A chip plant thins its wafers with a protective grinding tape on their faces. A neighbouring machine then mounts each wafer in a ring frame. The plant needs the module that follows: a tape remover and unloader, which takes the framed wafer, heat-seals a peel tape to the grinding tape, pulls both off and puts the frame into a cassette. Thinned wafers crack easily, so nobody should handle them in between.

The module stands in a cleanroom, docked to its neighbour along one open side. Operators change tape, waste and cassettes. Wafers must not gather static charge. It is a premium product: reliability matters more than price.

| Item | Target or limit |
|---|---|
| Volume | 30 a year |
| Cabinet, with fittings | 2,400 long, 800 wide, 1,900 mm high at most |
| Reach out of the open side, frame included | 650 mm at most |
| Mass | 700 kg at most |
| Wafers | 300 mm, and 200 mm in the same frame |
| Frame | SEMI G74: 400 mm outside, 380 across flats, 1.5 thick; 0.5 kg with wafer |
| Handover from neighbour | frame centre 350 mm outside the open side, underside 1,242 mm above the floor |
| Cassette | 384 x 394 mm, 10 kg full, slots 15 to 140 mm above its seat |
| Cassette seat | 1,000 mm above the floor at most |
| Peel tape | 50 mm wide, 76 mm core, 150 mm roll; changed without power |
| Supply from neighbour | 200 V three-phase, 2.2 kW; air 0.5 to 0.8 MPa; vacuum -80 kPa |
| Emergency stop | held wafers stay held, raised units stay up |

The designer's answer:

**What the brief asks of the machine**

The payload is small: 0.5 kg, or 5 N. Travel, flatness and safe handover decide the design. The hard cases are the carrier at full reach, the peel's long pull, and a frame caught between stations by a stop.

**1. Peeling 300 mm inside 2,400 mm**

Tape folded back at nearly 180° moves its free end 2 mm for each millimetre peeled. The weld lies 5 mm inside the wafer's edge, and the jaw starts about 70 mm beyond it. The jaw must therefore travel 70 + 295 + 295 + 70 = 730 mm relative to the wafer.

With a fixed head, the table would run from its welding place at x = 430 to 1,160, which is 370 past its loading place at 790. The unloader would move along with it, and the cabinet would grow to about 2,500 mm: too long. So table and head move in opposite directions, 550 mm each. The cycle uses 360 + 390 = 750 mm, which leaves 20 mm spare.

**2. A cassette that stands still**

On fixed rails, a frame handed over at 1,242 mm comes down only by the 48 mm of the lifter in decision 4, so the rails would lie at 1,194 mm. A cassette on an elevator would then have its seat at 1,194 - 140 = 1,054 mm or higher. That is above the loading limit, unless the elevator also sinks for every change. Instead the cassette stands still at 872 mm, and a lift carries the rails down to its slots. The lift's 360 mm stroke takes the rails from 1,240 to 880 mm.

**3. Reaching the neighbour**

A beam carries the hand 760 mm across the cabinet, so its centre reaches 388 mm outside. The beam's 12 x 96 mm base stands on edge and hardly bends. Twist matters more, because the load hangs beside it. Some 54 N about 100 mm out, over 498 mm of free beam, turns it by 5,400 x 498 / (26,000 x 55,300) = 0.0019 rad. The hand, 196 mm out, drops about 0.4 mm. The bellows cups are pressed in by 3 mm, which absorbs this.

Four cups with 13 mm inside their lips hold 4 x 132.7 mm² x 0.08 MPa = 42 N against the frame's 5 N.

**4. Setting a frame down without a collision**

The hands grip from above and the rails support from below. A lifter between the rails joins the two: its cups rise 48 mm above the rails and sink 2 mm below them. The rails' walls stand 382 mm apart for a 380 mm frame, and their bevels catch it from 5 mm off centre.

**5. A flat, warm table**

The chuck is 310 mm across, with a 294 mm porous ceramic insert. Two vacuum zones serve the two wafer sizes. At 80 °C aluminium outgrows the ceramic by about 0.14 mm in radius, so the insert lies in 1 mm of silicone, which then strains by 14%. Insert and rim are ground together after curing.

**6. A weld that finds the wafer's plane**

The brass heater block hangs on one 4 mm pin over the middle of its 48 mm tip. It rocks 1° each way, which takes up 48 x tan 1° = 0.8 mm. A PPS shield separates it from its cylinder, and no screw joins hot block to cylinder. The tip presses with 20 to 80 N; above 57 N this takes more than 0.5 MPa of air. The larger cylinder behind it gives 157 N, so it is not pushed back.

**7. Tape changed by hand**

Both pinch rollers sit on one lever. A 37 N spring presses each into the rubber tension roller with about 20 N. The lever swings open 27°, so new tape slides in edgewise from the column door without power.

**8. Drives: servo where position or speed varies, air where two ends suffice**

| Axis | Need | Available |
|---|---|---|
| Carrier, 20 mm lead | 5.5 kg stopping from 500 mm/s in 13 mm: 53 N | 0.64 N m gives 181 N |
| Table, belt | 20 kg, same stop: 192 N | 1.27 N m x 10 x 0.9 / 19.1 mm = 598 N |
| Lift, 5 mm lead | 45 kg at most: 441 N | 724 N, with holding brake |
| Head, 10 mm lead | peel force, to be tested | 362 N |

Carrier, head and lift share one slide design: two size 15 rails, a 16 mm ball screw, paired angular-contact bearings at one end and a floating bearing at the other. On the lift, 441 N acts about 291 mm from the rails. Over blocks 68 mm apart, that is about 940 N a block. The frame also lies 135 mm to one side of the screw, which adds about 440 N a block sideways; a block of this size is rated at about 11 kN.

Transfer, pusher, cutter and shutter use rodless cylinders. Hands, feeder, heater and lifter use guided ones.

**9. A precise deck on a welded frame**

S235 tube makes a stiff frame, but welding distorts it. Milling a frame over 2 m long would need a large machine. Instead the faced aluminium deck stands 2 mm above six as-welded pads, on twelve jack screws. It is levelled, locked and dowelled.

**10. Guarding the gate**

The lift would shear anything that reached through the cassette gate. A clear shutter covers the gate while the lift moves, and closes with about 45 N, where ISO 14120 allows 75 N: 39 N from its cylinder and 6 N of weight. A light curtain behind it holds lift and carrier if a beam is broken. The pusher is limited to 20 N and may pass the beams, so nothing is bridged.

**Making thirty a year**

- Dies and moulds would not pay at this volume. Parts are sawn, laser-cut, folded, milled or turned.
- Panels and doors: 1.5 mm DC01, folded into pans and powder-coated.
- Most plates, and the slide parts: 6061-T6, drilled in jigs; rail seats are milled beside a locating shoulder.
- Jaws, tape guides and receiving plate: stainless steel. Waste chute: welded stainless sheet.
- Bought: rails, screws, bearings, servos, cylinders, sensors, safety relays, ceramic insert, ionising blower.

**Cables and hoses**

- The main loom climbs the middle post. Table and lift have cable chains; head, transfer and carrier lines hang in clamped loops.
- Lifter lines pass under the bed, so none crosses a frame on the rails.

**Assembly and service**

1. Weld and coat the frame; fit feet, castors, electrics and air panel.
2. Build the deck with table drive and chute on a bench; level it in the cabinet.
3. Fit head slide, feeder and heater, then lift, bed and lifter.
4. Fit chuck, jaws, transfer, carrier and ioniser; lay the lines and test them.
5. Fit bin, cassette plate, guards, doors, shutter and panels; dock and teach.

The bin pulls out behind its door. The upper tape guard comes off with thumb screws.

**Check against the brief**

The model that follows still lacks four changes, explained under supply and emergency stop: a larger cylinder for the heater tip, the shutter's spring, the lifter's vacuum line and the vacuum tank. All of them must be in before it is released.

- Volume, 30 a year: met by process choice; it needs drilling jigs, but no dies or moulds.
- Cabinet: met; about 2,132 x 718 x 1,700 mm, with screw heads, pulls and stop button.
- Reach: met; 578 mm to the frame's outer flat at full stroke.
- Mass: estimated at 600 kg; to be weighed.
- Wafers and frame: met for both wafer sizes in the 300 mm frame; 5 mm inside its edge, even the 200 mm wafer is 62 mm wide, for a 48 mm tip. Nobody handles them between handover and cassette, but whether the thinnest survive weld and peel has to be tested. Smaller frames would need other rests, cups and rails.
- Handover: met; 388 mm of reach, at 1,242 mm.
- Cassette: size and slots met. The raised shutter's edge is at 1,037 mm, so the gate's top 43 mm is unusable; the highest slot is at 1,012. The pusher's finger starts 4 mm behind the frame and brings it 1 mm inside the cassette, 5.5 mm clear of the shutter; from 6 mm behind, it would leave it 1 mm out. That leaves 384 - 380 - 1 = 3 mm for the cassette's back, to be checked on the plant's cassettes. The 10 kg load is to be tested.
- Seat height: met, 872 mm.
- Peel tape: met; the reel takes the 50 mm tape, its 76 mm core and the 150 mm roll, and its knob and the lever work by hand.
- Supply: voltage and vacuum met. Air is missed in part, and is to be tested at its lower end: at 0.5 MPa the heater tip has 57 N at most, and the pressure lost in valves and regulators weakens every cylinder a little. For its full 80 N the tip needs a 16 mm bore, which gives 201 mm² x 0.5 MPa = 100 N; how tape guides and heat shield make room for it has to be worked out. Rated outputs add up to 1,000 W servos + 725 W heaters + 240 W at 24 V = 1,965 W; input with losses is to be tested. The 235 W left are probably too little if all run at once, so the controller must switch the heating mat off at such peaks.
- Emergency stop: missed in part. Latching valves keep the vacuum on at hands and table, and end locks hold hands, feeder and heater if they are fully raised. Each lifting cylinder has a pilot-operated check valve at the port that holds it up, with a hand vent for service. Without it, jaw, tape clamp and lifter could drop, as could a hand stopped in mid-stroke. But the lifter's ejectors lose their air, so it lets go, and its frame lies loose on the raised cups. The shutter can drop, and grip still depends on the neighbour's vacuum. The shutter's rodless cylinder leaks along its slot, so there a spring must balance the 6 N of weight over the 175 mm stroke; its force and its place on the end wall have to be worked out. The lifter's cups must draw on the neighbour's vacuum through a latching valve, as the hands do, not on ejectors; this takes a fourth line to the lift, and a wider cable chain for it. A tank behind a non-return valve must bridge a loss of the neighbour's vacuum; its size follows from measured leakage.
- Static: an ionising blower faces the table; to be tested.
- Cleanroom: not shown. The plant must name its class; dust from belts, felt brake and cutter, and the cylinders' exhaust, must then be measured, and extracted if they exceed it.
- Reliability: open until the lives of belts, cups, blade and heater are worked out from the plant's daily cycles.
- Cost: not costed.

One more open point: 20 N at the pusher needs only 20 / 314 = 0.064 MPa, close to its regulator's 0.05 MPa minimum. Smooth starting must be tested; if the pusher sticks, it needs a low-friction cylinder or a smaller bore at higher pressure.

design.py (build123d, millimetres) builds the pieces and their assembly, and ends with product, the parts list, where each made piece names the folder of its shop programs. Its other words: bodies: what moves as one, the first standing still; joins: how the copies of a body hold; joints: a tree, each at 0 in the pose drawn; stops: copies that meet at the end of a range; couples: gears, screws, belts and cables; springs: their two ends; cables: drawn only; order: each copy with the way it comes from, and how far; show: about six seconds of the product at work; carries: the load of its use; yearly: how many are made in a year; spec: the ratings, loads, sizes and flows of such a product; drives: what moves each axis; tools: tool points with their payload; tolerances: datums, sizes and fits that matter, by piece. Part 1 of 8:

FILE: design.py
"""Tape remover and unloader module of a 300 mm wafer mounter: sizes, fitting plan, pieces, assembly, product."""
import math
from collections import namedtuple
from contextlib import contextmanager
from itertools import groupby, pairwise

from build123d import *


X, Y, Z = Vector(1, 0, 0), Vector(0, 1, 0), Vector(0, 0, 1)
LOW = (Align.CENTER, Align.CENTER, Align.MIN)
HIGH = (Align.CENTER, Align.CENTER, Align.MAX)


class Slab:
    """The room that a plate, block or tube takes, from face to face. Its piece is built round its middle."""

    def __init__(self, x0, x1, y0, y1, z0, z1):
        self.x0, self.x1, self.y0, self.y1, self.z0, self.z1 = x0, x1, y0, y1, z0, z1
        self.x, self.y, self.z = (x0 + x1) / 2, (y0 + y1) / 2, (z0 + z1) / 2
        self.dx, self.dy, self.dz = self.size = (x1 - x0, y1 - y0, z1 - z0)
        self.middle = Vector(self.x, self.y, self.z)

    def moved(self, x=0, y=0, z=0):
        return Slab(self.x0 + x, self.x1 + x, self.y0 + y, self.y1 + y, self.z0 + z, self.z1 + z)

    def shared(self, other):
        """How far the two overlap along each axis."""
        return [(a + b) / 2 - abs(p - q) if abs(p - q) > abs(a - b) / 2 else min(a, b)
                for a, b, p, q in zip(self.size, other.size, self.middle, other.middle)]


# ============================================================ sizes

# Cabinet
LENGTH, WIDTH, HEIGHT = 2129.5, 680, 1700
SKIRT, SEAM, COLUMN_SEAM, STEP_TOP = 65, 900, 646, 838  # heights of the panels' edges
BAYS = (570, 1080, 1590, 2073)  # upright seams of the closed side
COLUMN, ROOF_SEAM = 473, 1060
SHEET, PAN, GAP, SKIN = 1.5, 19, 3, 22  # panel sheet, flange depth, seam, outer face to frame
FRONT, REAR, TALL_END, STEP_END = SKIN, WIDTH - SKIN, 1632, LENGTH - SHEET  # faces of the frame
DOOR_WINDOW, BIN_WINDOW, COLUMN_WINDOW = (204, 510), (304, 302), (202, 406)
WINDOW_R, PANE, PANE_LAP, STUD_BASE = 25, 3, 16, 1
PULL, PULL_CUP = (52, 112), (36, 94, 15)
BIN_PULL, BIN_PULL_CUP = (36, 112), (22, 88, 12)
PIVOT, HINGE_LENGTH, HINGE_SCREW, DOOR_SWING = 8, 80, 30, 95  # pin and screws from the door's edge
CUP_D, CUP_BORE, CUP_SINK = 16, 10, 5.5  # recess of a panel screw
HOOK_WIDTH, HOOK_REACH, HOOK_RISE, PANEL_LEAN = 20, 13.5, 12, 3
AMBER_R, AMBER_AT = 135, (197, 1715)
STOP_PLATE = Slab(134, 244, WIDTH, WIDTH + 2, 1420, 1578)
STOP_SCREWS_X, STOP_SCREWS_Z = (92, 62), 136  # two at each corner
STOP_Z, TAPE_BUTTON_Z, BUTTON_HOLE = 1520, 1446, 22.3  # IEC 60947-5-1 22 mm panel hole
WALL_X = TALL_END + SHEET  # outer face of the end wall
RESET_AT = Vector(WALL_X, 70, 1200)
CASSETTE_GATE, END_WINDOW = Slab(0, 0, 130, 550, 870, 1080), Slab(0, 0, 90, 590, 1280, 1560)
STEP_SHEET = Slab(TALL_END + 2, LENGTH, 0, WIDTH, STEP_TOP, STEP_TOP + 3)
STAGE_PLATE, STAGE_SPACERS = Slab(1645, 1975, 50, 590, 856, 862), (190, 460)
STAGE_BAR, STAGE_BARS_X = Slab(-12.5, 12.5, 210, 570, STAGE_PLATE.z1, STAGE_PLATE.z1 + 4), (1710, 1845)
CASSETTE_PLATE = Slab(STAGE_PLATE.x0, 2042, 125, 575, STAGE_BAR.z1, STAGE_BAR.z1 + 6)
CASSETTE_NOTCH = 1742, 205  # from this x on, the plate's front edge lies at this y
CASSETTE, CASSETTE_PLAY, CASSETTE_STOPS = (384, 394), 0.5, 190  # length and width of a cassette for 300 mm ring frames; its two stop pins
CASSETTE_GUIDE, BEVEL = Slab(-45, 45, -8, 8, CASSETTE_PLATE.z1, CASSETTE_PLATE.z1 + 16), (4, 7)  # a lead-in of 30 degrees
CASSETTE_SWITCH, CASSETTE_SWITCH_AT = (30, CASSETTE_PLATE.z1 - STEP_SHEET.z1 - 1), (1775, 250)
CURTAIN, CURTAIN_SPAN, CURTAIN_HOLES = Slab(TALL_END - 18, TALL_END - 5, -13, 13, 876, 1150), 550, 250  # on the two posts beside the gate
SCANNER = Slab(1748, 1778, 116, 140, 866, 1040)  # it looks into the cassette's side, and sees which slots are free
GATE_SCREEN = Slab(1648, SCANNER.x1, SCANNER.y0 - 24, SCANNER.y0, STAGE_PLATE.z1, CASSETTE_GATE.z1)
LOWER_GUARD, GUARD_SCREWS_X = Slab(50, 462, REAR, REAR + SHEET, 925, 1178), (58, 453)  # behind the column door
UPPER_GUARD = Slab(LOWER_GUARD.x0, LOWER_GUARD.x1, LOWER_GUARD.y0, LOWER_GUARD.y1, LOWER_GUARD.z1 + 2, 1400)
GUARD_SLOTS = {"Lower guard": (Slab(185, 360, 0, 0, 1034, 1045), Slab(165, 260, 0, 0, 1072, 1083)), "Upper guard": (Slab(205, 272, 0, 0, 1310, 1332),)}
GUARD_LEDGE, GUARD_GRIP = Slab(165, 335, LOWER_GUARD.y1, LOWER_GUARD.y1 + 3, 1165, 1185), Slab(277, 317, LOWER_GUARD.y1, LOWER_GUARD.y1 + 3, 1284, 1332)
THUMB_SCREW = (16, 9, 8)  # head across and high; shank

# Frame of welded tube
TUBE, SLIM, DEEP, THICK_WALL, THIN_WALL, VENT = 50, 30, 60, 5, 4, 5
BASE_Z, SILL_Z, FLOOR_Z, STEP_RAIL_Z, LIFT_RAIL_Z, DECK_Z, BEAM_CROSS_Z, TOP_Z = 52, 102, 162, 490, 620, 910, 1322, 1618
ACROSS = REAR - FRONT - TUBE  # from a front tube to its rear twin
BASE_RAIL = Slab(SKIN, STEP_END, FRONT, FRONT + TUBE, BASE_Z, SILL_Z)
SILL = Slab(SKIN + TUBE, 2060, FRONT, FRONT + TUBE, SILL_Z, FLOOR_Z)
BASE_CROSSES, DECK_CROSSES, LIFT_CROSSES, TOP_CROSSES, STEP_CROSSES = (SKIN, 575, 1078, 1602, STEP_END - TUBE), (575, 828), (1290, 1510), (1150, TALL_END - SLIM), (1662, STEP_END - SLIM)
MID_POST_X, BIN_POST_X, COLUMN_POST_X, INNER_POST_X, STEP_POST_X = 1078, 575, COLUMN - TUBE, 1700, SILL.x1 - TUBE
END_POST = Slab(1552, TALL_END, FRONT, FRONT + SLIM, FLOOR_Z, TOP_Z)
STRINGER = Slab(SKIN + SLIM, TOP_CROSSES[0], 202, 252, TOP_Z, TOP_Z + DEEP)
FOOT_PLATE = Slab(SKIN + TUBE, 252, FRONT + TUBE, 172, SILL_Z - 12, SILL_Z)
FOOT_PLATE_FAR = STEP_END - TUBE - FOOT_PLATE.x1
FOOT_OFFSET, CASTOR_OFFSET, CASTOR_HOLES, FOOT_HEIGHT = 45, 42, 56, 35
FLOORS = Slab(74, 1101, 50, 630, FLOOR_Z, FLOOR_Z + 4), Slab(1105, 2008, 50, 630, FLOOR_Z, FLOOR_Z + 4)
FLOOR = FLOORS[0].z1
DECK_PAD, DECK_PADS_Y, DECK_DOWEL = Slab(-20, 20, -42, 42, DECK_Z, DECK_Z + 6), ((115, 562), (115, 562), (115, 440)), -30  # on each cross tube; they stay as welded
DECK_GAP, DECK_JACKS = 2, 26  # the deck stands over each pad on two jack screws, which take up the frame's distortion

# Stations along the line of work
LINE_Y, TABLE_X, RAILS_X, HEATER_X, FEEDER_X, HEAD_X = WIDTH / 2, 790, 1340, 575, 430, 767
TABLE_Z, RAILS_Z, TAPE_Z = 1125, 1160, 1143  # chuck face, unload rails, peel tape on the lowered feeder
JAW_Z, LAMINATE = TAPE_Z - 1, 0.6  # the lower jaw passes under the tape's end; dicing tape, thinned wafer, grinding tape and peel tape
WAFER_D, FRAME_D, FRAME_FLATS, FRAME_THICK = 300, 400, 380, 1.5  # SEMI G74 ring frame for 300 mm wafers
TABLE_STROKE, HEAD_STROKE, CARRIER_STROKE, LIFT_STROKE, PUSH_STROKE, CUT_STROKE = 550, 550, 760, 360, 500, 70
UNIT_STROKE, SHORT_STROKE, RECEIVER_STROKE, CARRIER_DROP, TRANSFER_DROP, SHUTTER_STROKE = 50, 10, 20, 100, 125, 175
JAW_STROKE, CLAMP_GAP, OVERTRAVEL, CUP_GIVE = 20, 8, 1, 3  # jaw, clamp, heater tip and cups meet their work before their cylinders end
CARRIER_AT, CARRIER_OUT, LIFT_SPARE, HEAD_AT = 172, 140, 80, 38
CARRIER_PICK_Z = 1242  # a frame's underside on the lowered carrier hand

# Bought guides, cylinders and motors
Rail = namedtuple("Rail", "width height top block_width block_length steel hole_x hole_y screw deep")
RAIL_15, RAIL_20 = Rail(15, 15, 28, 34, 61.4, 39.4, 26, 26, 4, 5), Rail(20, 17.5, 30, 44, 77.5, 50.5, 36, 32, 5, 6)
RAIL_PITCH = 60
Guided = namedtuple("Guided", "bore width thick dead plate gap rods rod_d screw mount mount_z load")
BORE_20, BORE_12 = Guided(20, 83, 36, 37, 10, 6, 54, 12, 5, 28, (33, 57), (70, 18)), Guided(12, 58, 26, 29, 8, 5, 41, 8, 4, 23, (22, 42), (48, 14))
BORE_32, END_LOCK = Guided(32, 112, 48, 70, 12, 10, 78, 20, 6, 42, (46, 170), (96, 30)), (15, 12)
COMPACT, COMPACT_BORE, COMPACT_HOLES, COMPACT_NOSE = (36, 57), 20, 22, 9.5  # ISO 21287: side and length; the rod's shoulder, drawn in
Rodless = namedtuple("Rodless", "bore width high top slider cap screw mount load")
RODLESS_25, RODLESS_10 = Rodless(25, 44, 36, 46, 110, 55, 5, 28, (80, 30)), Rodless(10, 20, 11, 18, 50, 14, 3, 11, (14, 16))
SERVO, SERVO_PILOT, SERVO_HOLES, SERVO_SHAFT, SERVO_SHAFT_LENGTH = 60, 50, 49.5, 14, 30  # 60 mm servo flange, holes on a 70 circle
SERVO_BODY, SERVO_LENGTH, BRAKE_SERVO_LENGTH, GEAR_SERVO_LENGTH = 52, 100, 140, 180
KEY, KEYWAYS, KEY_AT = (5, 32), (3, 2.3), 34  # DIN 6885 A on the gearbox's shaft: side and length; depth in shaft and hub; its middle from the flange
STEPPER, STEPPER_PILOT, STEPPER_HOLES, STEPPER_LENGTH = 42, 22, 31, 48  # NEMA 17

# A servo axis trips its limit sensor `limit` past the end of its stroke, and meets its buffers at `buffer`
Overrun = namedtuple("Overrun", "limit buffer")
FAST, SLOW = Overrun(5, 20), Overrun(3, 6)  # to stop from 500 mm/s takes 13 mm, and the lift's brake takes 3
BUFFER_D, BUFFERS, BUFFERS_AT, RAIL_SPARE = 16, {"Buffer": 22, "Short buffer": 10}, (80, 35), 5

# Ball screw slide of carrier, head and lift: x along it from the driven end, z off its base
SLIDE_BASE, SLIDE_WIDTH, SLIDE_RAILS, SLIDE_BLOCKS, SCREW_Z, SCREW_D = 12, 96, 70, 68, 22, 16
LAND, LAND_GROOVE = (SLIDE_RAILS - RAIL_15.width, 1.5), (SLIDE_RAILS - RAIL_15.width + 0.03, 2)  # the rails lie against it, and the bearing blocks straddle it
CARRIAGE, KEEL = Slab(-65, 65, -54, 54, 3, 44), 35
CARRIAGE_HOLES = (68, 24)
NUT_D, NUT_FLANGE, NUT_LENGTH, NUT_HOLES = 28, (48, 40, 10), 40, 26.9  # DIN 69051-5 nut, holes on a 38 circle
BEARING_BLOCK, BLOCK_HOLES, RETAINER_HOLES = Slab(59, 79, -48, 48, 0, 44), 66, 27
RETAINER = Slab(52.5, 58.5, -20, 20, 2, 42)  # the fixed bearing stands 0.5 out of its block, so the retainer clamps its outer rings
FIXED_BEARING, FLOATING_BEARING, ROLLER_BEARING = (12, 28, 16), (10, 26, 8), (8, 16, 5)
SEAT_TIGHT = 0.015  # an N7 seat grips its outer ring
SHOULDER_BORE, SHOULDER_X, JOURNAL_X, DRIVE_END = 24, RETAINER.x1 + FIXED_BEARING[2], 39, 10
MOTOR_PLATE, MOTOR_DOWELS, COUPLING = Slab(-12, 0, -46, 46, -14, 54), 76, (30, 4, 38)
SENSOR, SENSOR_HOLES, SENSOR_GAP, HOME = Slab(-12, 12, -5, 9, 0, 4.5), 12, 1.5, 40  # it senses with its +y edge; home sensor from its limit sensor
SENSOR_BAR, SENSOR_BAR_SCREWS = Slab(-250, 250, -SENSOR.y1, -SENSOR.y0, 0, 5), (-219, 154)


def slide_start(over):
    """From a slide's driven end to its carriage's middle, at the start of the stroke."""
    return BEARING_BLOCK.x1 + BUFFERS["Buffer"] + over.buffer + CARRIAGE.dx / 2


# Peeling table
DECK, DECK_NOTCH = Slab(24, 960, 54, 606, DECK_PAD.z1 + DECK_GAP, DECK_PAD.z1 + DECK_GAP + 12), SKIN + TUBE + 2
CHUTE, CHUTE_LIP = Slab(135, 465, LINE_Y - 166, LINE_Y + 166, 780, 1028), 645  # inside; its mouth, 510 x 332, takes the peeled tape lying flat
CHUTE_LUG, CHUTE_LUGS_X = (30, 20, 18), (230, 400)  # width, height and foot
SHEET_SENSOR, LENS = Slab(CHUTE.x0 - SHEET - 20, CHUTE.x0 - SHEET, 424, 436, 814, 846), 8  # it looks across the chute, beside the line of the peel tape
DECK_BAY = 880, 505  # beyond this x and y the deck is cut away, for the pusher on its way down
DECK_OPENING = Slab(124, 590, CHUTE.y0 - 3, CHUTE.y1 + 3, 0, 0)
DECK_GATES = Slab(330, 385, 82, 118, 0, 0), Slab(78, 108, 230, 290, 0, 0)  # for the table's and head's lines, and the table motor's
TABLE_RAILS_Y, TABLE_BLOCKS, RISERS_X, RISER_HOLES = (148, 589), 120, ((130, 510, 845), (150, 510, 810)), 90
BLOCKS_X, IDLER_X = (TABLE_X, TABLE_X - 35), RISERS_X[1][2]  # the middle of each rail's two blocks
RISER = Slab(-55, 55, -15, 15, DECK.z1, 996)
SEAT_Z = RISER.z1 + 12
RAIL_SEAT = Slab(52, 978, -18, 18, RISER.z1, SEAT_Z + 2)  # its shoulder is the rail's datum
REAR_SEAT = Slab(RAIL_SEAT.x0, 878, RAIL_SEAT.y0, RAIL_SEAT.y1, RAIL_SEAT.z0, RAIL_SEAT.z1)  # it ends with its rail, over the idler
IDLER_RISER = Slab(RISER.x0, RISER.x1, RISER.y0, RISER.y0 + 40, RISER.z0, RISER.z1)
END_PLATE = Slab(IDLER_X - 48, IDLER_X + RISER.x1, IDLER_RISER.y1, IDLER_RISER.y1 + 6, 926, 1024).moved(y=TABLE_RAILS_Y[1])
TABLE_CARRIAGE, CARRIAGE_BAY = Slab(TABLE_X - 128, TABLE_X + 128, 124, 612, SEAT_Z + RAIL_20.top, SEAT_Z + RAIL_20.top + 12), (TABLE_X + 62, 490)
END_STOP = Slab(-15, 15, -RAIL_20.width / 2, RAIL_SEAT.y1, SEAT_Z, TABLE_CARRIAGE.z1 + 4)
CHAIN_Y, CHAIN_X, CHAIN_BRACKET, CHAIN_WINDOW, CHAIN_BANDS = 100, 407, (30, 46, 20), (30, 10), 38  # the table's cable chain
CHAIN_TAB = Slab(TABLE_CARRIAGE.x0, TABLE_CARRIAGE.x0 + 40, CHAIN_Y - CHAIN_BRACKET[1] / 2, TABLE_CARRIAGE.y0, TABLE_CARRIAGE.z0, TABLE_CARRIAGE.z1)
Belt = namedtuple("Belt", "pitch width land back")  # tooth pitch, width, inner and outer face from the pitch line
IDLER_SLOT, BELT_GROOVE, BELT_SQUEEZE, CLAMP_TOOTH = 6, 26, 0.2, (3, 2.2)
HTD_5, HTD_3, GT_2 = Belt(5, 25, 0.57, 1.2), Belt(3, 9, 0.38, 0.8), Belt(2, 6, 0.25, 0.4)
BELT_Y, BELT_Z, DRIVE_X, TABLE_TEETH, IDLER_HOLES = 534, 965, 85, 24, (54, 40)
BELT_TOP = BELT_Z + TABLE_TEETH * HTD_5.pitch / 2 / math.pi
GEAR_PLATE = Slab(DRIVE_X - 40, DRIVE_X + 40, BELT_Y - 39, BELT_Y - 27, DECK.z1, 1000)
GEAR_PLATE_SCREWS = 66  # they come up through the deck, outside the gearbox's screws
IDLER_PLATE = Slab(IDLER_X - 38, IDLER_X + 38, BELT_Y + 28, TABLE_RAILS_Y[1] + RISER.y0, 938, RISER.z1)
BELT_HANGER = Slab(TABLE_X - 75, TABLE_X - 35, BELT_Y - 24, BELT_Y + 24, BELT_TOP + HTD_5.back + 0.03, TABLE_CARRIAGE.z0)
BELT_CLAMP = Slab(BELT_HANGER.x0, BELT_HANGER.x1, BELT_HANGER.y0, BELT_HANGER.y1, BELT_HANGER.z0 - 8, BELT_HANGER.z0)
POST_D, TABLE_POSTS, SUB_PLATE_Z, SUB_PLATE, SUB_PLATE_D = 16, 236, 1092, 6, 290
CHUCK_D, CHUCK, INSERT_D, INSERT, CHANNEL, CHANNEL_DEEP = 310, 19, WAFER_D - 6, 5, 6, 2
GLUE_LINE, RIM_BREAK, LAPPING = 1, 0.2, 0.1  # silicone under and round the insert; stock on insert and rim
RECESS_D = INSERT_D + 2 * GLUE_LINE
CHANNELS, PORTS, INSULATORS = (30, 60, 88, 114, 138), (30, 114), 110  # rings, the two vacuum zones' ports, the square of the insulators
REST_D, REST_PIN, REST_CUPS, REST_CUP_PROUD = 22, (8, 2, 5), 260, 1  # the pin's foot, tip and height; the square of the cups
REST_R = (FRAME_D + REST_PIN[0]) / 2 + 0.15  # the four pins centre the frame by its round corners
MAT_D, MAT = 270, 2

# Peeling head
HEAD_SLIDE = Plane((HEAD_X + HEAD_AT + slide_start(FAST), 86, 1110), x_dir=-X, z_dir=Y)
UPRIGHT, UPRIGHTS_X = Slab(-45, 45, DECK.y0, HEAD_SLIDE.origin.Y - SLIDE_BASE, DECK.z1, HEAD_SLIDE.origin.Z + SLIDE_WIDTH / 2), (190, 530, 900)
HEAD_BRACKET = Slab(HEAD_X - 50, HEAD_X + 50, HEAD_SLIDE.origin.Y + CARRIAGE.z1, 146, 1080, JAW_Z - 10)
LOWER_JAW, JAW_HEELS, FINGER = Slab(HEAD_X - 45, HEAD_X + 45, HEAD_BRACKET.y0 + 1, 368, HEAD_BRACKET.z1, JAW_Z), (129, 24), 24
JAW_PAD = Slab(HEAD_X - 11, HEAD_X + 11, 313, 366, JAW_Z + SHORT_STROKE, JAW_Z + SHORT_STROKE + 3)
UPPER_JAW = Slab(HEAD_X - 30, HEAD_X + 30, 236, LOWER_JAW.y1, JAW_PAD.z1, JAW_PAD.z1 + 14)
JAW_SENSOR, JAW_EYE = Slab(HEAD_X - FINGER / 2, HEAD_X, LINE_Y - 12, LINE_Y + 12, UPPER_JAW.z1, UPPER_JAW.z1 + 4.5), 4  # it looks down through the jaws at the tape's end
JAW_SLIDE = Slab(UPPER_JAW.x0, UPPER_JAW.x1, UPPER_JAW.y0, UPPER_JAW.y0 + 20, UPPER_JAW.z1, 1222)
JAW_RAIL, JAW_RAIL_Z, JAW_BLOCK_Z, JAW_ROD_Y, JAW_PORT = 84, 1188, 1195, 241, (HEAD_X - 10, 1239)
JAW_POST = Slab(HEAD_X - 41, HEAD_X + 41, 193, JAW_SLIDE.y0 - RAIL_15.top, JAW_Z, JAW_SLIDE.z1 + COMPACT_NOSE + COMPACT[1])
JAW_CAP = Slab(JAW_POST.x0, JAW_POST.x1, JAW_POST.y0, 258.5, JAW_POST.z1, JAW_POST.z1 + 20)
HEAD_COVER, HEAD_EYE_Z = Slab(LOWER_JAW.x0, LOWER_JAW.x1, 195, 260 + SHEET, 1170, JAW_CAP.z1 + SHEET), 1195
HEAD_TROUGH, TROUGH_LEGS_X = Slab(1108, 1530, 58, 98, 1131, 1166), (1160, 1490)  # it brings the cables to the head's motor
TROUGH_LEG = Slab(-15, 15, FRONT + TUBE, FRONT + TUBE + 20, DECK_Z - DEEP, HEAD_TROUGH.z0)

# Feeder, heater and cutter, all raised
BACK_PLATE, UNIT_Z, RAISED = Slab(120, 630, STRINGER.y1, STRINGER.y1 + 12, 1380, 1670), 1370, TAPE_Z + UNIT_STROKE
FEEDER_CAP, FEEDER_PLATE = Slab(FEEDER_X - 60, FEEDER_X + 60, 266, 313, UNIT_Z - 10, UNIT_Z), Slab(360, 506, 303, 313, 1198, UNIT_Z - 10)
BUSH_BLOCK, RECEIVER = Slab(360, 410, FEEDER_PLATE.y1, 367, RAISED - 15, 1210), Slab(450, 550, 314, 366, RAISED - 12, RAISED)
BUSH, SHAFTS, SHAFT_Z, SPRING_D, SPRING_WIRE, SPRING_FREE, SPRING_COILS = (8, 15, 24), 26, RAISED - 5.5, 10.6, 0.9, 48, 12
CLAMP_X, CLAMP_PLATE = 476, Slab(447, 516, 314, 366, RAISED + CLAMP_GAP, RAISED + CLAMP_GAP + 8)
ROLLER_D, ROLLER_BORE, ROLLER_LENGTH, ROLLER_GAP, TENSION_D, CORE_D = 20, 14, 52, 1.5, 24, 16
TENSION_AT, TENSION_MOTOR_AT, TENSION_TEETH = (390, 1290), (455, 1325), (20, 40)
CHEEK_R = TENSION_D / 2 - 1  # the cheek stays inside the sleeve's outline, so that the tape slides in over it
ROLLER_CHEEK, CHEEK_POSTS = Slab(361, TENSION_AT[0] + CHEEK_R, 367.5, 375.5, 1256, TENSION_AT[1] + CHEEK_R), ((369, 1280), (385, 1264))
NIP = (ROLLER_D + TENSION_D) / 2 - 0.2  # the lever's spring sinks the pinch rollers into the rubber sleeve, with 20 N each
GUIDE_ROLLER_AT, PINCH_AT = (428, RAISED + ROLLER_D / 2 + 6), ((TENSION_AT[0], TENSION_AT[1] + NIP), (TENSION_AT[0] + NIP, TENSION_AT[1]))
LEVER_Y, LEVER, LEVER_WIDTH, LEVER_BOSS, LEVER_OPEN = 370, 8, 16, 28, 27  # its inner face, and its thickness; open, it lies against its post
LEVER_PIVOT, LEVER_TAIL, LEVER_GRIP, LEVER_POST_Z = (433, 1269), (468, 1262), (PINCH_AT[1][0], 1385), 1353.5
LEVER_AXLE, LEVER_HUB, HUB_SEAT, HUB_TIGHT = (12, 70), (20, 69.8), 16, 0.04  # diameter and length of the ISO 7379 shoulder, and of the hub on it
ANCHOR, ANCHOR_BASE, BALL_KNOB = (5, 13), 2, (25, 22.5)  # pin for a spring's hook: across and long; DIN 319 ball: across and high
NIP_SPRING_D, NIP_WIRE, NIP_COILS, NIP_FREE, NIP_FITTED = 12, 1.4, 25, 54, LEVER_POST_Z - LEVER_TAIL[1] - ANCHOR[0]
TAPE_SENSOR = Slab(425, 445, FEEDER_PLATE.y1, 353, 1232, 1244)  # it looks at the tape below the nips
REEL_AT, SPINDLE_D, SPINDLE_NECK, HUB_LENGTH, REEL_CORE, REEL_FLANGE, ROLL_D, TAPE_WIDTH = (210, 1490), 20, 45, 56.5, 76, 90, 150, 50
NECK_D, BRAKE_WASHER, BRAKE_FELT, FELT_BORE, BRAKE_PIN = 28, (72, 2), (51, 6), 39, (30, 50)  # diameter and thickness; the pin's radius and length
CLIP_GROOVE, CLIP_Z, CLIP = (26.6, 1.6), 40.3, (1.5, 3.2, 4.7, 4.2)  # DIN 471 28: its groove, which starts there; the clip's thickness, back, lugs and gap
BRAKE_SPRING_D, BRAKE_WIRE, BRAKE_COILS, BRAKE_FREE, BRAKE_FITTED = 33, 2, 5, 51, SPINDLE_NECK - BRAKE_WASHER[1] - BRAKE_FELT[1]
HEATER_CAP = Slab(HEATER_X - 42, HEATER_X + 42, 266, 378, UNIT_Z - 10, UNIT_Z)
FAR_GUIDE = Slab(HEATER_X + 13, HEATER_X + 21, 304, 376, TABLE_Z + UNIT_STROKE + 2, HEATER_CAP.z0)
NEAR_GUIDE, GUIDE_R = FAR_GUIDE.moved(x=-36), 3
HEATER_BLOCK, TIP = Slab(HEATER_X - 8, HEATER_X + 8, 300, 380, TABLE_Z + UNIT_STROKE + SHORT_STROKE - OVERTRAVEL, 1216), (3, 4, TAPE_WIDTH - 2)
HEAT_SHIELD, CARTRIDGE = Slab(HEATER_X - 12, HEATER_X + 12, HEATER_BLOCK.y0, HEATER_BLOCK.y1, HEATER_BLOCK.z1 - 12, HEATER_BLOCK.z1 + 20), (6.5, 80)
ROCKER_AT, ROCKER_PIN, ROCK, ROCK_GAP = Vector(HEATER_X, LINE_Y, HEATER_BLOCK.z1 - 6), 4, 1, 0.7  # the block rocks 1 degree each way, until it closes its gap to the shield
FORK, FORK_LENGTH, FORK_DEEP = HEATER_BLOCK.dx + 0.4, 20, HEATER_BLOCK.z1 + ROCK_GAP - HEAT_SHIELD.z0  # between the shield's two cheeks; their length and height
CUT_OUT, CUT_OUT_TABS = (16, 13), (10, 9)  # half-inch disc switch: across and high; its tabs, apart and high
CUTTER_BAR, BLADE_X, BLADE = Slab(NEAR_GUIDE.x0 - 6, NEAR_GUIDE.x0, 266, 414, 1238, 1262), 544, (0.5, 9, 42)
BLADE_Y, BLADE_GROOVE, PRESSER_SLOT = LINE_Y - CUT_STROKE / 2, 4, CUT_STROKE + BLADE[1] + 5
BLADE_HOLDER, HOLDER_LEG, HOLDER_FOOT = Slab(520, BLADE_X, BLADE_Y - 12, BLADE_Y + 12, 1216, 1262), 8, 16
BLADE_CLAMP = Slab(BLADE_X + BLADE[0], BLADE_X + BLADE[0] + 6, BLADE_Y - 6, BLADE_Y + 6, BLADE_HOLDER.z0, BLADE_HOLDER.z0 + HOLDER_FOOT)
PRESSER, PRESSER_LEG, PRESSER_SOLE, BLADE_SLOT = Slab(534, NEAR_GUIDE.x0, 293, 387, RAISED + 1, RAISED + 21), 5, 4, 3

# Carrier and transfer
CARRIER_SLIDE = Plane((1536, 152, 1480), x_dir=Y, z_dir=-X)
BEAM_ANGLE, BEAM_ANGLES_Y, ANGLE_WALL = Slab(1549.5, 1629.5, -55, 55, BEAM_CROSS_Z + TUBE, BEAM_CROSS_Z + TUBE + 160), (330, 560), 12
WING, SADDLE, TROUGH = Slab(-45, 45, 54, 64, 30, 60), Slab(-45, 45, -64, 64, 60, 68), (109, 40)
SWITCH_ARM, SWITCH_AT = Slab(-180, SADDLE.x0, SADDLE.y0, 35, SADDLE.z0, SADDLE.z1), (-105, 2)
STEM_BORE, STEM_TAIL, ELBOW_SEAT, ELBOW_PORT, ELBOW_REACH = 2.5, 11, 6, 8, 14  # tail and elbow from the plate; port and barb from the elbow's seat
HAND, STEM_DROP, LONG_DROP, CUP_HEIGHT, CARRIER_CUPS, TRANSFER_CUPS, HAND_WEB = 6, 52, 66, 18, (310, 210), (100, 356), 24
CARRIER_HAND_Z, TRANSFER_HAND_Z = (z + FRAME_THICK - CUP_GIVE for z in (CARRIER_PICK_Z + STEM_DROP, TABLE_Z + TRANSFER_DROP + LONG_DROP))
FILTER, FILTER_PORT, FILTERS_X = (13, 36), 27, 40  # a vacuum filter: across and long; its barb below the plate; from the hand's middle
WAFER_SENSOR, SENSOR_CAP, CAP_THREAD = (34, 60), (28, 24), 16  # across and long, on the two sides of a plate
SENSOR_OUTLET = 12, 36  # the lead's outlet stands out through the cap: across, and its end from the sensor's shoulder
CARRIER_HAND = Vector(RAILS_X, LINE_Y + CARRIER_OUT, CARRIER_HAND_Z)
TRANSFER_HAND, HAND_SENSORS = Vector(TABLE_X, LINE_Y, TRANSFER_HAND_Z), (32, 125)
HANGER = Slab(425, 545, 572, REAR - SLIM - RODLESS_25.top, 1345, 1675)
TRANSFER_ARM, ARM_WIDTH, ARM_GRIP, ARM_HOLES = 20, 56, (-85, 10, 44), (75, 26)  # thickness; the pad under the hand, from its middle, and its width
EYE, EYE_SCREWS, EYES = 22, 28, {"Tube holder": 10, "Bundle holder": 13}  # the holders at both ends of each free loop of tubes
LOOP_BRACKET = Slab(745, 775, STRINGER.y0 + 10, REAR - 8, STRINGER.z1, STRINGER.z1 + 6)
LOOP_ARM, LOOP_Y = Slab(-20, 20, -WING.y1 - 5, -WING.y1, -56, WING.z1), 800

# Unloader
LIFT_SLIDE = Plane((1475, REAR - SLIDE_BASE, 665), x_dir=Z, z_dir=-Y)
LIFT_FOOT, LIFT_WIDTH = Slab(1280, 1560, 520, REAR, LIFT_RAIL_Z + TUBE, LIFT_RAIL_Z + TUBE + 12), 148
LIFT_CHEEK = Slab(1539, 1549, 608, REAR - SLIDE_BASE, LIFT_FOOT.z1, 1195)
BELT_HOUSING, HOUSING_WALL, LIFT_MOTOR_X, LIFT_TEETH, LIFT_PULLEY_Z = Slab(1282, 1394, 590, REAR, LIFT_FOOT.z1, 714), 12, 1331, 30, 705
HOUSING_ROOF, HOUSING_R, HOUSING_BORE = 8, 7, 40
LIFT_MOTOR_PLATE = Slab(LIFT_MOTOR_X - 38, LIFT_MOTOR_X + 38, BELT_HOUSING.y0, BELT_HOUSING.y1, BELT_HOUSING.z1, BELT_HOUSING.z1 + 8)
ARM_BLOCK = Slab(1423, 1527, 562, 602, 1040, 1190)
ARM, ARM_TIP = Slab(ARM_BLOCK.x0 - 12, ARM_BLOCK.x0, 160, ARM_BLOCK.y1, 1022, ARM_BLOCK.z1), (110, 28)  # its tip tapers over this length, to this height
BED, BED_BODY, BED_STRIP, CHAIN_ARM = Slab(886, 1598, 128, 560, 1082, 1092), 1150, 38, (40, 700)  # where its body starts; the strip under the pusher
BED_BAY, BED_BRIDGE, ARM_SCREWS_Y = Slab(BED_BODY, 1510, 200, 496, 0, 0), Slab(1236, 1510, 335, 405, 0, 0), (172, 190, 370, 510)  # the lifter sinks into the bay
UNLOAD_RAIL, LEDGE, RAIL_POSTS_X = Slab(1150, 1610, 129, 161, RAILS_Z - 6, RAILS_Z + 9), 12, (1210, 1380, 1550)  # the rails end short of the curtain's beams
VALVE_SHELF = Slab(RAIL_POSTS_X[0] - 15, 1405, 532, 592, UNLOAD_RAIL.z0 - 6, UNLOAD_RAIL.z0)  # it carries the rear rail over the pusher
BED_CHEEK = Slab(1255, VALVE_SHELF.x1, BED.y1 + 2, BED.y1 + 12, BED.z1, VALVE_SHELF.z0)
VALVES_AT = Vector(1340, 577, VALVE_SHELF.z1)
FRAME_SENSOR_AT = Vector(1270, 169, BED.z1)
PUSHER, PUSHER_TUBE, PUSHER_RAIL = Rodless(20, 34, 43, 44, 62, 38, 4, 22, (40, 20)), (22, 27), 9  # its tube: across, and high at the axis; the guide rail under it
PUSHER_AT = Vector(BED.x0 + PUSHER.cap + (PUSHER.slider + PUSH_STROKE) / 2, BED.y1 - BED_STRIP / 2, BED.z1)
PUSHER_FOOT = Slab(BED.x0 + PUSHER.cap, 998, 498, PUSHER_AT.Y + PUSHER.width / 2, BED.z1 + PUSHER.top, BED.z1 + PUSHER.top + 6)
MAST = Slab(PUSHER_FOOT.x1 - 30, PUSHER_FOOT.x1, PUSHER_FOOT.y0, PUSHER_FOOT.y0 + 16, PUSHER_FOOT.z1, RAILS_Z + 4)
PUSH_FINGER, PUSH_ARM = Slab(1104, RAILS_X - FRAME_FLATS / 2 - 4, LINE_Y - 15, LINE_Y + 15, RAILS_Z - 4, MAST.z1), (20, 6)  # the arm's width and thickness

# Lifter, raised: four cups take a frame from the hands above the rails, and set it down between them
LIFTER_STROKE, LIFTER_CUPS = UNIT_STROKE, (290, 236)
LIFTER_Z = RAILS_Z + LIFTER_STROKE - 2  # its cups' lips
LIFTER_PLATE = Slab(1148, 1502, LINE_Y - 135, LINE_Y + 135, LIFTER_Z - STEM_DROP - HAND, LIFTER_Z - STEM_DROP)
LIFTER_TOP = Slab(2 * RAILS_X - LIFTER_PLATE.x1, LIFTER_PLATE.x1, LIFTER_PLATE.y0, LIFTER_PLATE.y1, 1182, 1186)
LIFTER_WINDOWS = Slab(1218, 1462, 240, 305, 0, 0), Slab(1218, 1462, 375, 435, 0, 0), Slab(1204, 1470, 240, 425, 0, 0)  # two in the lower tier, one in the upper
LIFTER_MAST = Slab(LIFTER_PLATE.x0, 1232, LINE_Y - 12, LINE_Y, 1020, LIFTER_PLATE.z0)
LIFTER_ROD = Vector(LIFTER_MAST.x, LIFTER_MAST.y1 + BORE_20.thick / 2, 950)  # the cylinder stands on its end plate, and its body rises
LIFTER_FOOT = Slab(LIFTER_MAST.x0 - 14, 1284, LIFTER_ROD.Y - 20, LIFTER_ROD.Y + 20, LIFTER_ROD.Z - 10, LIFTER_ROD.Z)
LIFTER_LEG = Slab(LIFTER_FOOT.x1 - 48, LIFTER_FOOT.x1, LIFTER_ROD.Y - 6, LIFTER_ROD.Y + 6, LIFTER_FOOT.z1, BED.z0 - 12)
LIFTER_HANGER = Slab(LIFTER_LEG.x0, ARM.x0 - 15, LIFTER_LEG.y1, LIFTER_LEG.y1 + 12, BED.z0 - 50, BED.z0)
VACUUM_BLOCKS = Vector(1280, 450, LIFTER_TOP.z1), Vector(1405, 450, LIFTER_TOP.z1)  # an ejector for each side's two cups
CHAIN_ANCHOR = Slab(1537, 1549, REAR, 704, 990, 1030)
DOCKING_SCREWS_X, DOCKING_SCREWS_Z = (1157, 1349), LIFT_RAIL_Z + 12

# Clear shutter over the cassette gate, shut
SHUTTER_GUIDE, SHUTTER_GROOVE, SHUTTER_PLAY = Slab(WALL_X, WALL_X + 10, 90, 118, 867, 1263), (5, 10), 1  # the groove's width and depth
SHUTTER_SCREWS = 480, 180  # from guide to guide, and along each
SHUTTER_Y = SHUTTER_GUIDE.y1 - SHUTTER_GROOVE[1] + SHUTTER_PLAY
SHUTTER = Slab(SHUTTER_GUIDE.x - 2, SHUTTER_GUIDE.x + 2, SHUTTER_Y, WIDTH - SHUTTER_Y, CASSETTE_GATE.z0 - 8, CASSETTE_GATE.z1 + 7)
SHUTTER_BAR, SHUTTER_ROD_Y, SHUTTER_SWITCH_Y, WALL_GROMMET_Z = Slab(WALL_X, WALL_X + 8, 594, 639, 995, 1260), 606, 630, 856
SHUTTER_ARM, SHUTTER_FOOT, SHUTTER_FLANGE = Slab(SHUTTER.x1, SHUTTER_BAR.x1 + RODLESS_10.top + 6, 547, 637, 1027.5, 1052.5), 13, 6
WALL_GROMMET = (16, 12, 20, 2)  # hole, bore, and its flanges across and thick

# Bin, ioniser, electrics and air
BIN, BIN_PULL_Z, BIN_BAND = Slab(130, 470, 45, 520, FLOOR, 765), 696, 30
BIN_PATCH, PATCH_HOLE = Slab(BIN.x1 - 47, BIN.x1 - 4, BIN.y0 - 2 * SHEET, BIN.y0 - SHEET, BIN.z1 - 37, BIN.z1 + 2), (7, 6)  # from the middle, and across
BIN_GUIDE, BIN_FLARE = Slab(BIN.x0 - 22, BIN.x0 - 2, 56, 490, FLOOR, FLOOR + 12), (10, 28)
PARTITION = Slab(484, BIN_POST_X + 40, FRONT + TUBE, REAR - TUBE, 200, 790)  # keeps a hand in the bin's bay from the live parts
ION_BOX, ION_PIVOT, ION_SIZE, ION_TILT, YOKE = Slab(968, 1075, 285, 415, 1548, 1612), (1025, 1445), (124, 128), 45, 3
ION_PLATE = Slab(960, 1085, STRINGER.y0, 420, ION_BOX.z1, TOP_Z)
SHELF, SHELF_POST, SHELF_POSTS = Slab(490, 988, 290, 604, 0, 4), (10, 250), ((638, 977), (302, 592))
SHELVES_Z = FLOOR + SHELF_POST[1], FLOOR + 2 * SHELF_POST[1] + SHELF.dz
SUPPLY_BOX, DRIVER_BOX, BOX_SHEET, BOX_LIP = Slab(1700, 1975, 320, 582, FLOOR, 498), Slab(1150, 1480, 72, 242, FLOOR, 516), 2, 20
LOUVRE, LOUVRE_PITCH, LOUVRE_GRID, LOUVRE_COLUMNS, BOX_GATE = (60, 12, 6), 27, (2, 7), 125, (110, 60)
GATES_Z, GROMMET = {"Supply box": FLOOR + 40, "Driver box": FLOOR + 200}, (1.5, 4)  # the edge strip's wall and lips
LINE_CLAMP, CLAMPED_LINES, LINE_CLAMPS_X = Slab(-8, 8, 528, 588, FLOOR, FLOOR + 20), ((545, 8), (570, 10)), (1200, 1560)
LUG, VALVES, HEADER = (0.8, 16, 4), 15, 9  # ring lug: thick, long, barrel; stations of the manifold; height of the board's sockets
AIR_PLATE, AIR_ARMS = Slab(STEP_POST_X - 6, STEP_POST_X, 270, 590, STEP_RAIL_Z + 5, 725), (380, 30)  # from this y on, an arm this high carries each row of regulators
REGULATORS_Y, REGULATORS_Z = (470, 552), (615, 705)
PLUG_LENGTH, PLUGS = 60, {"Docking plug": (26, 560, 605), "Air plug": (26, 550, 570), "Stop plug": (20, 565, 535), "Signal plug": (30, 555, 503),
                          "Bus plug": (28, 470, 1415, 1335)}  # across, y, and each one's x
CONNECTOR, CONNECTORS = (50, 12), (((715, 670, 921), X), ((660, 670, 936), X), ((688, 684, 928), X), ((1408, 670, 935), Z), ((1422, 672, 985), Z))
DOCK_BRACKET, DOCK_BRACKETS_X = Slab(-33, 33, REAR, REAR + 6, 1659, 1675), (745, 1211, 1410)
LEAD_PLUG, LEAD_PLUGS = (14, 20, 32), (((635, 610, 1455), (3, 0, -1)), ((568, 610, 1440), (1, 0, -4)))
BOARD, BOARD_HOLES, BOARD_AT, BOARD_LIFT = (110, 70, 1.6), (100, 60), (900, 350), 10
BOARD_PLUGS = {"supply": (30, -27), "logic": (-32, -27), "valves": (-2, 26), "safety": (-40, 26), "stepper": (-16, 26), "brake": (14, 26), "release": (32, 26)}

# Screws, by thread size
LEAD_IN = 0.5
PITCH = {3: 0.5, 4: 0.7, 5: 0.8, 6: 1, 8: 1.25, 10: 1.5, 12: 1.75, 16: 2}
CLEARANCE = {3: 3.4, 4: 4.5, 5: 5.5, 6: 6.6, 8: 9, 16: 17.5}
COUNTERBORE = {3: 6.5, 4: 8, 5: 10, 6: 11, 8: 15}
CAP_HEAD = {3: (5.5, 2.5), 4: (7, 3), 5: (8.5, 4), 6: (10, 5), 8: (13, 6)}  # ISO 4762: across, key
BUTTON_HEAD = {3: (5.7, 1.65, 2), 4: (7.6, 2.2, 2.5), 5: (9.5, 2.75, 3)}  # ISO 7380: across, high, key
SETTING = {3: 4.2, 4: 5.5, 5: 6.5}  # wider holes, in which a piece is set before its screws are tightened
CLINCH = {3: (4.2, 6.3, 1.5), 4: (5.4, 7.9, 2)}  # self-clinching nut: shank, body, high
NUTS = {4: (7, 3.2), 6: (10, 5.2), 16: (24, 14.8)}  # ISO 4032: across flats, high
SCREW_LENGTHS = (5, 6, 8, 10, 12, 14, 16, 20, 25, 30, 35, 40, 45, 50, 55, 60, 65, 70, 80, 90, 100)


# ============================================================ fitting plan
# The plan puts every copy in its place and on its body, in the order of assembly.
# Each screw stands in it once; the pieces that it joins take their holes from there.
# Screws on whatever moves are set with threadlocker, and paint is masked under earth lugs

PLACES, SLABS, BODY, WANTED, HOLES, JOINS, JOINTS, COUPLES, DRIVES, SPRINGS = {}, {}, {}, {}, {}, [], [], [], [], []
STEPS, STOPS, EARTHS = [[]], [], {}


def piece_of(copy):
    return copy.rpartition("-")[0]


def place_of(copy):
    return PLACES[piece_of(copy)][int(copy.rpartition("-")[2]) - 1]


def spot(origin, z=Z, x=None):
    """A place whose z axis points along z."""
    x = x if x is not None else X if abs(Vector(z).X) < 0.9 else Y
    return Plane(Vector(origin), x_dir=x, z_dir=z).location


def add_copy(piece, place, body, on=Plane.XY):
    if isinstance(place, Slab):
        SLABS[piece], place = place, Pos(place.middle)
    PLACES.setdefault(piece, []).append(on.location * (place if isinstance(place, Location) else Pos(*place)))
    copy = f"{piece}-{len(PLACES[piece])}"
    BODY[copy] = body
    return copy


def turned_to(on, way):
    return on.from_local_coords(way) - on.origin


def step(copies, way=Z, travel=40, on=Plane.XY, **more):
    """One step of assembly: the copies come in from the side `way`."""
    STEPS[-1].append({"put": list(copies), **(more or {"from": list(turned_to(on, way)), "travel": travel})})


def put(piece, *places, body="frame", on=Plane.XY, way=Z, travel=40, **more):
    copies = [add_copy(piece, place, body, on) for place in places]
    step(copies, way, travel, on, **more)
    return copies[0] if len(copies) == 1 else copies


def put_unit(*parts, on=Plane.XY, way=Z, travel=40):
    """The parts (piece, place, body) of one bought unit, in one step."""
    copies = [add_copy(piece, place, body, on) for piece, place, body in parts]
    step(copies, way, travel, on)
    return copies


@contextmanager
def group(name, way=Z, travel=40, **more):
    """What is built on the bench, and then goes in as one."""
    STEPS.append([])
    yield
    steps = STEPS.pop()
    STEPS[-1].append({"group": name, "steps": steps})
    step(["@" + name], way, travel, **more)


def join(how, copy, *others):
    JOINS.extend([copy, other, how] for other in others)


def want(copy, at, way, kind, *sizes, on=Plane.XY):
    """Asks for a hole in a copy's piece: "plain" or "ream" (diameter, length), "tap" (thread, length used)."""
    own = Plane(place_of(copy).inverse() * on.location)
    hole = (tuple(round(v, 3) for v in own.from_local_coords(at)), tuple(round(v) for v in turned_to(own, way)), kind, *sizes)
    if hole not in WANTED.setdefault(piece_of(copy), []):
        WANTED[piece_of(copy)].append(hole)

def grid(middle, a=(0, 0, 0), b=(0, 0, 0)):
    """Two or four points about a middle, a and b apart."""
    a, b = Vector(a), Vector(b)
    return [Vector(middle) + a * i + b * j for i in ((-0.5, 0.5) if a.length else (0,)) for j in ((-0.5, 0.5) if b.length else (0,))]


def screws(size, points, way, grip, through, into, sink=0, deep=None, head="Cap", settable=False, on=Plane.XY, **more):
    """Screws that start at points on the outer face, point along `way`, pass `grip` of the copies `through` and enter `into`."""
    through = [through] if isinstance(through, str) else through
    length = max(n for n in SCREW_LENGTHS if n <= grip - sink + (deep or 2 * size) + 0.01)
    copies = []
    for point in map(Vector, points):
        for copy in through:
            want(copy, point, way, "plain", (SETTING if settable else CLEARANCE)[size], grip, on=on)
        if sink:
            want(through[0], point, way, "plain", COUNTERBORE[size], sink, on=on)
        want(into, point + way * grip, way, "tap", size, round(length + sink - grip, 2), on=on)
        copies.append(add_copy(f"{head} screw M{size}x{length}", spot(point + way * sink, -way), BODY[into], on))
    step(copies, -way, length + sink + 5, on, **more)


def clinch_nuts(size, points, way, thick, sheet):
    """Threads for a thin sheet: the points lie on its near face, and the nuts are pressed into the far one."""
    nuts = put(f"Clinch nut M{size}", *(spot(Vector(point) + way * thick, way) for point in points), body=BODY[sheet], way=way, travel=5)
    for copy, point in zip(nuts, points):
        want(sheet, point, way, "plain", CLINCH[size][0], thick)
        join("press", copy, sheet)
    return list(zip(nuts, map(Vector, points)))


def screw_to_nuts(size, nuts, way, grip, through, thick):
    for copy, point in nuts:
        screws(size, [point - way * grip], way, grip, through, copy, deep=thick + CLINCH[size][2] + 2, head="Button")


def earth_point(copy, at, up, way, stud=False):
    """A ring lug with a screw of its own, or a weld stud on thin sheet. Gives the first corners of its wire."""
    at, body = Vector(at), BODY[copy]
    if stud:
        join("weld", put("Weld stud", spot(at, up), body=body, way=up, travel=12), copy)
        at += up * STUD_BASE
    lug = put("Earth lug", spot(at, up, way), body=body, way=up, travel=12)
    if stud:
        put("Nut M4", spot(at + up * LUG[0], up), body=body, way=up, travel=12)
    else:
        screws(4, [at + up * LUG[0]], -up, LUG[0], lug, copy, head="Button")
    return [(body, at + up * LUG[2] / 2 + way * along) for along in (LUG[1], LUG[1] + 25)]


def set_screw(size, length, tip, way, run, into):
    """A set screw whose tip lies at `tip`, in a tapped hole `run` long."""
    want(into, Vector(tip) - way * run, way, "tap", size, run + 1)
    put(f"Set screw M{size}x{length}", spot(Vector(tip) - way * length, -way), body=BODY[into], way=-way, travel=run + 2)


def dowels(points, way, through, into, grip, on=Plane.XY):
    """Two ISO 2338 pins that locate one piece on another."""
    for point in map(Vector, points):
        want(through, point, way, "ream", 6, grip, on=on)
        want(into, point + way * grip, way, "ream", 6, 16 - grip + 4, on=on)
        join("press", put("Dowel", spot(point + way * 4, way), body=BODY[into], on=on, way=-way, travel=25), into)


def joint(name, kind, on, at, axis, limits=None, **more):
    JOINTS.append({"name": name, "type": kind, "on": on, "moves": name, "at": list(Vector(at)), "axis": list(axis), **({"range": list(limits)} if limits else {}), **more})


def drive(name, by, rated, peak, speed, **more):
    DRIVES.append({"joint": name, "by": list(by), "rated": round(rated, 2), "peak": round(peak, 2), "speed": speed, **more})


def air_drive(name, by, bore, speed):
    """Rated at 0.5 MPa, peak at 0.8 MPa."""
    area = math.pi * bore**2 / 4
    drive(name, by, round(0.5 * area), round(0.8 * area), speed)


def pitch_radius(belt, teeth):
    return belt.pitch * teeth / 2 / math.pi


# ---- Welded frame

def post(x, y, z0, z1, side=TUBE):
    return Slab(x, x + side, y, y + side, z0, z1)


def cross(x, z0, high=TUBE, wide=TUBE, inset=TUBE):
    return Slab(x, x + wide, FRONT + inset, REAR - inset, z0, z0 + high)


def rail(x0, x1, y, z0, high=TUBE, wide=TUBE):
    return Slab(x0, x1, y, y + wide, z0, z0 + high)


WELDED = {}


def weld_in(piece, *slabs, way=Z):
    """Frame members, each welded to all that it meets."""
    copies = []
    for slab in slabs:
        copy = put(piece, slab, way=way, travel=80)
        join("weld", copy, *(other for other, room in WELDED.items() if abs(min(slab.shared(room))) < 0.01 and sorted(slab.shared(room))[1] > 10))
        WELDED[copy] = slab
        copies.append(copy)
    return copies[0] if len(copies) == 1 else copies


REAR_TUBE, REAR_SLIM, UNDER_DECK, UNDER_STEP = REAR - TUBE, REAR - SLIM, DECK_Z - DEEP, STEP_TOP - DEEP
BASE_RAILS = weld_in("Base rail", BASE_RAIL, BASE_RAIL.moved(y=ACROSS))
weld_in("Cross tube", *(cross(x, BASE_Z) for x in BASE_CROSSES))
FOOT_SLABS = [FOOT_PLATE.moved(x=x, y=y) for x in (0, FOOT_PLATE_FAR) for y in (0, REAR_TUBE - FOOT_PLATE.y1)]
FOOT_PLATES = weld_in("Foot plate", *FOOT_SLABS[:2]) + weld_in("Step foot plate", *FOOT_SLABS[2:])
FRONT_SILL, REAR_SILL = weld_in("Front sill", SILL), weld_in("Rear sill", SILL.moved(y=ACROSS))
FLOOR_PLATES = [put(name, slab) for name, slab in zip(("Bin floor", "Supply floor"), FLOORS)]
for plate in FLOOR_PLATES:
    join("weld", plate, FRONT_SILL, REAR_SILL)
FRONT_CORNER = weld_in("Front corner post", post(SKIN, FRONT, SILL_Z, TOP_Z))
REAR_CORNER = weld_in("Rear corner post", post(SKIN, REAR_TUBE, SILL_Z, TOP_Z))
BIN_POST, *_ = weld_in("Deck post", *(post(x, y, FLOOR_Z, UNDER_DECK) for x, y in ((BIN_POST_X, FRONT), (MID_POST_X, FRONT), (MID_POST_X, REAR_TUBE))))
COLUMN_POST = weld_in("Column post", post(COLUMN_POST_X, REAR_TUBE, FLOOR_Z, UNDER_DECK))
FRONT_END_POST = weld_in("Front end post", END_POST)
weld_in("Rear end post", post(TALL_END - SLIM, REAR_TUBE, FLOOR_Z, UNDER_STEP))
weld_in("Front lift rail", rail(MID_POST_X + TUBE, END_POST.x0, FRONT, LIFT_RAIL_Z))
REAR_LIFT_RAIL = weld_in("Rear lift rail", rail(MID_POST_X + TUBE, TALL_END - SLIM, REAR_TUBE, LIFT_RAIL_Z))
LIFT_CROSS = weld_in("Lift cross tube", *(cross(x, LIFT_RAIL_Z) for x in LIFT_CROSSES))
FRONT_DECK_RAIL = weld_in("Front deck rail", rail(SKIN + TUBE, END_POST.x0, FRONT, UNDER_DECK, DEEP))
weld_in("Rear deck rail", rail(SKIN + TUBE, MID_POST_X + TUBE, REAR_TUBE, UNDER_DECK, DEEP))
END_CROSS = weld_in("End cross tube", cross(SKIN, UNDER_DECK, DEEP))
DECK_CROSS = weld_in("Deck cross tube", *(cross(x, UNDER_DECK, DEEP) for x in DECK_CROSSES))
weld_in("Step post", *(post(x, y, FLOOR_Z, STEP_RAIL_Z) for x, y in ((INNER_POST_X, FRONT), (STEP_POST_X, FRONT), (STEP_POST_X, REAR_TUBE))))
weld_in("Step rail", *(rail(TALL_END - SLIM + TUBE, SILL.x1, y, STEP_RAIL_Z) for y in (FRONT, REAR_TUBE)))
STEP_CROSS = weld_in("Step cross tube", cross(STEP_POST_X, STEP_RAIL_Z))
STEP_CORNERS = weld_in("Step corner post", *(post(STEP_END - SLIM, y, SILL_Z, UNDER_STEP, SLIM) for y in (FRONT, REAR_SLIM)))
STEP_FRONT = weld_in("Front step rail", rail(TALL_END, STEP_END, FRONT, UNDER_STEP, DEEP, SLIM))
weld_in("Rear step rail", rail(TALL_END - SLIM, STEP_END, REAR_SLIM, UNDER_STEP, DEEP, SLIM))
STEP_TOP_CROSS = weld_in("Step top cross tube", *(cross(x, UNDER_STEP, DEEP, SLIM, SLIM) for x in STEP_CROSSES))
HINGE_POST = weld_in("Hinge post", post(BAYS[0] + GAP / 2 + HINGE_SCREW - SLIM / 2, FRONT, DECK_Z, TOP_Z, SLIM))
CATCH_POST = weld_in("Catch post", post(COLUMN - GAP - SLIM, REAR_SLIM, DECK_Z, TOP_Z, SLIM))
REAR_UPPER_POST = weld_in("Rear upper post", post(TALL_END - SLIM, REAR_SLIM, STEP_TOP, TOP_Z, SLIM))
BEAM_CROSS = weld_in("Beam cross tube", cross(TALL_END - TUBE, BEAM_CROSS_Z, inset=SLIM))
FRONT_TOP = weld_in("Front top rail", rail(SKIN, TALL_END, FRONT, TOP_Z, DEEP, SLIM))
REAR_TOP = weld_in("Rear top rail", rail(SKIN, TALL_END, REAR_SLIM, TOP_Z, DEEP, SLIM))
END_TOP = weld_in("End top cross tube", cross(SKIN, TOP_Z, DEEP, SLIM, SLIM))
TOP_CROSS = weld_in("Top cross tube", *(cross(x, TOP_Z, DEEP, SLIM, SLIM) for x in TOP_CROSSES))
TOP_STRINGER = weld_in("Stringer", STRINGER)
DECK_PADS = []
for x, tube, pads_y in zip((SKIN, *DECK_CROSSES), (END_CROSS, *DECK_CROSS), DECK_PADS_Y):
    for y in pads_y:
        DECK_PADS.append((put("Deck pad", DECK_PAD.moved(x + TUBE / 2, y)), Vector(x + TUBE / 2, y, DECK.z1)))
        join("weld", DECK_PADS[-1][0], tube)
    for y in (*pads_y, pads_y[1] + DECK_DOWEL):  # room for the tap and the reamer
        want(tube, (x + TUBE / 2, y, DECK_Z), -Z, "plain", 8, THICK_WALL)
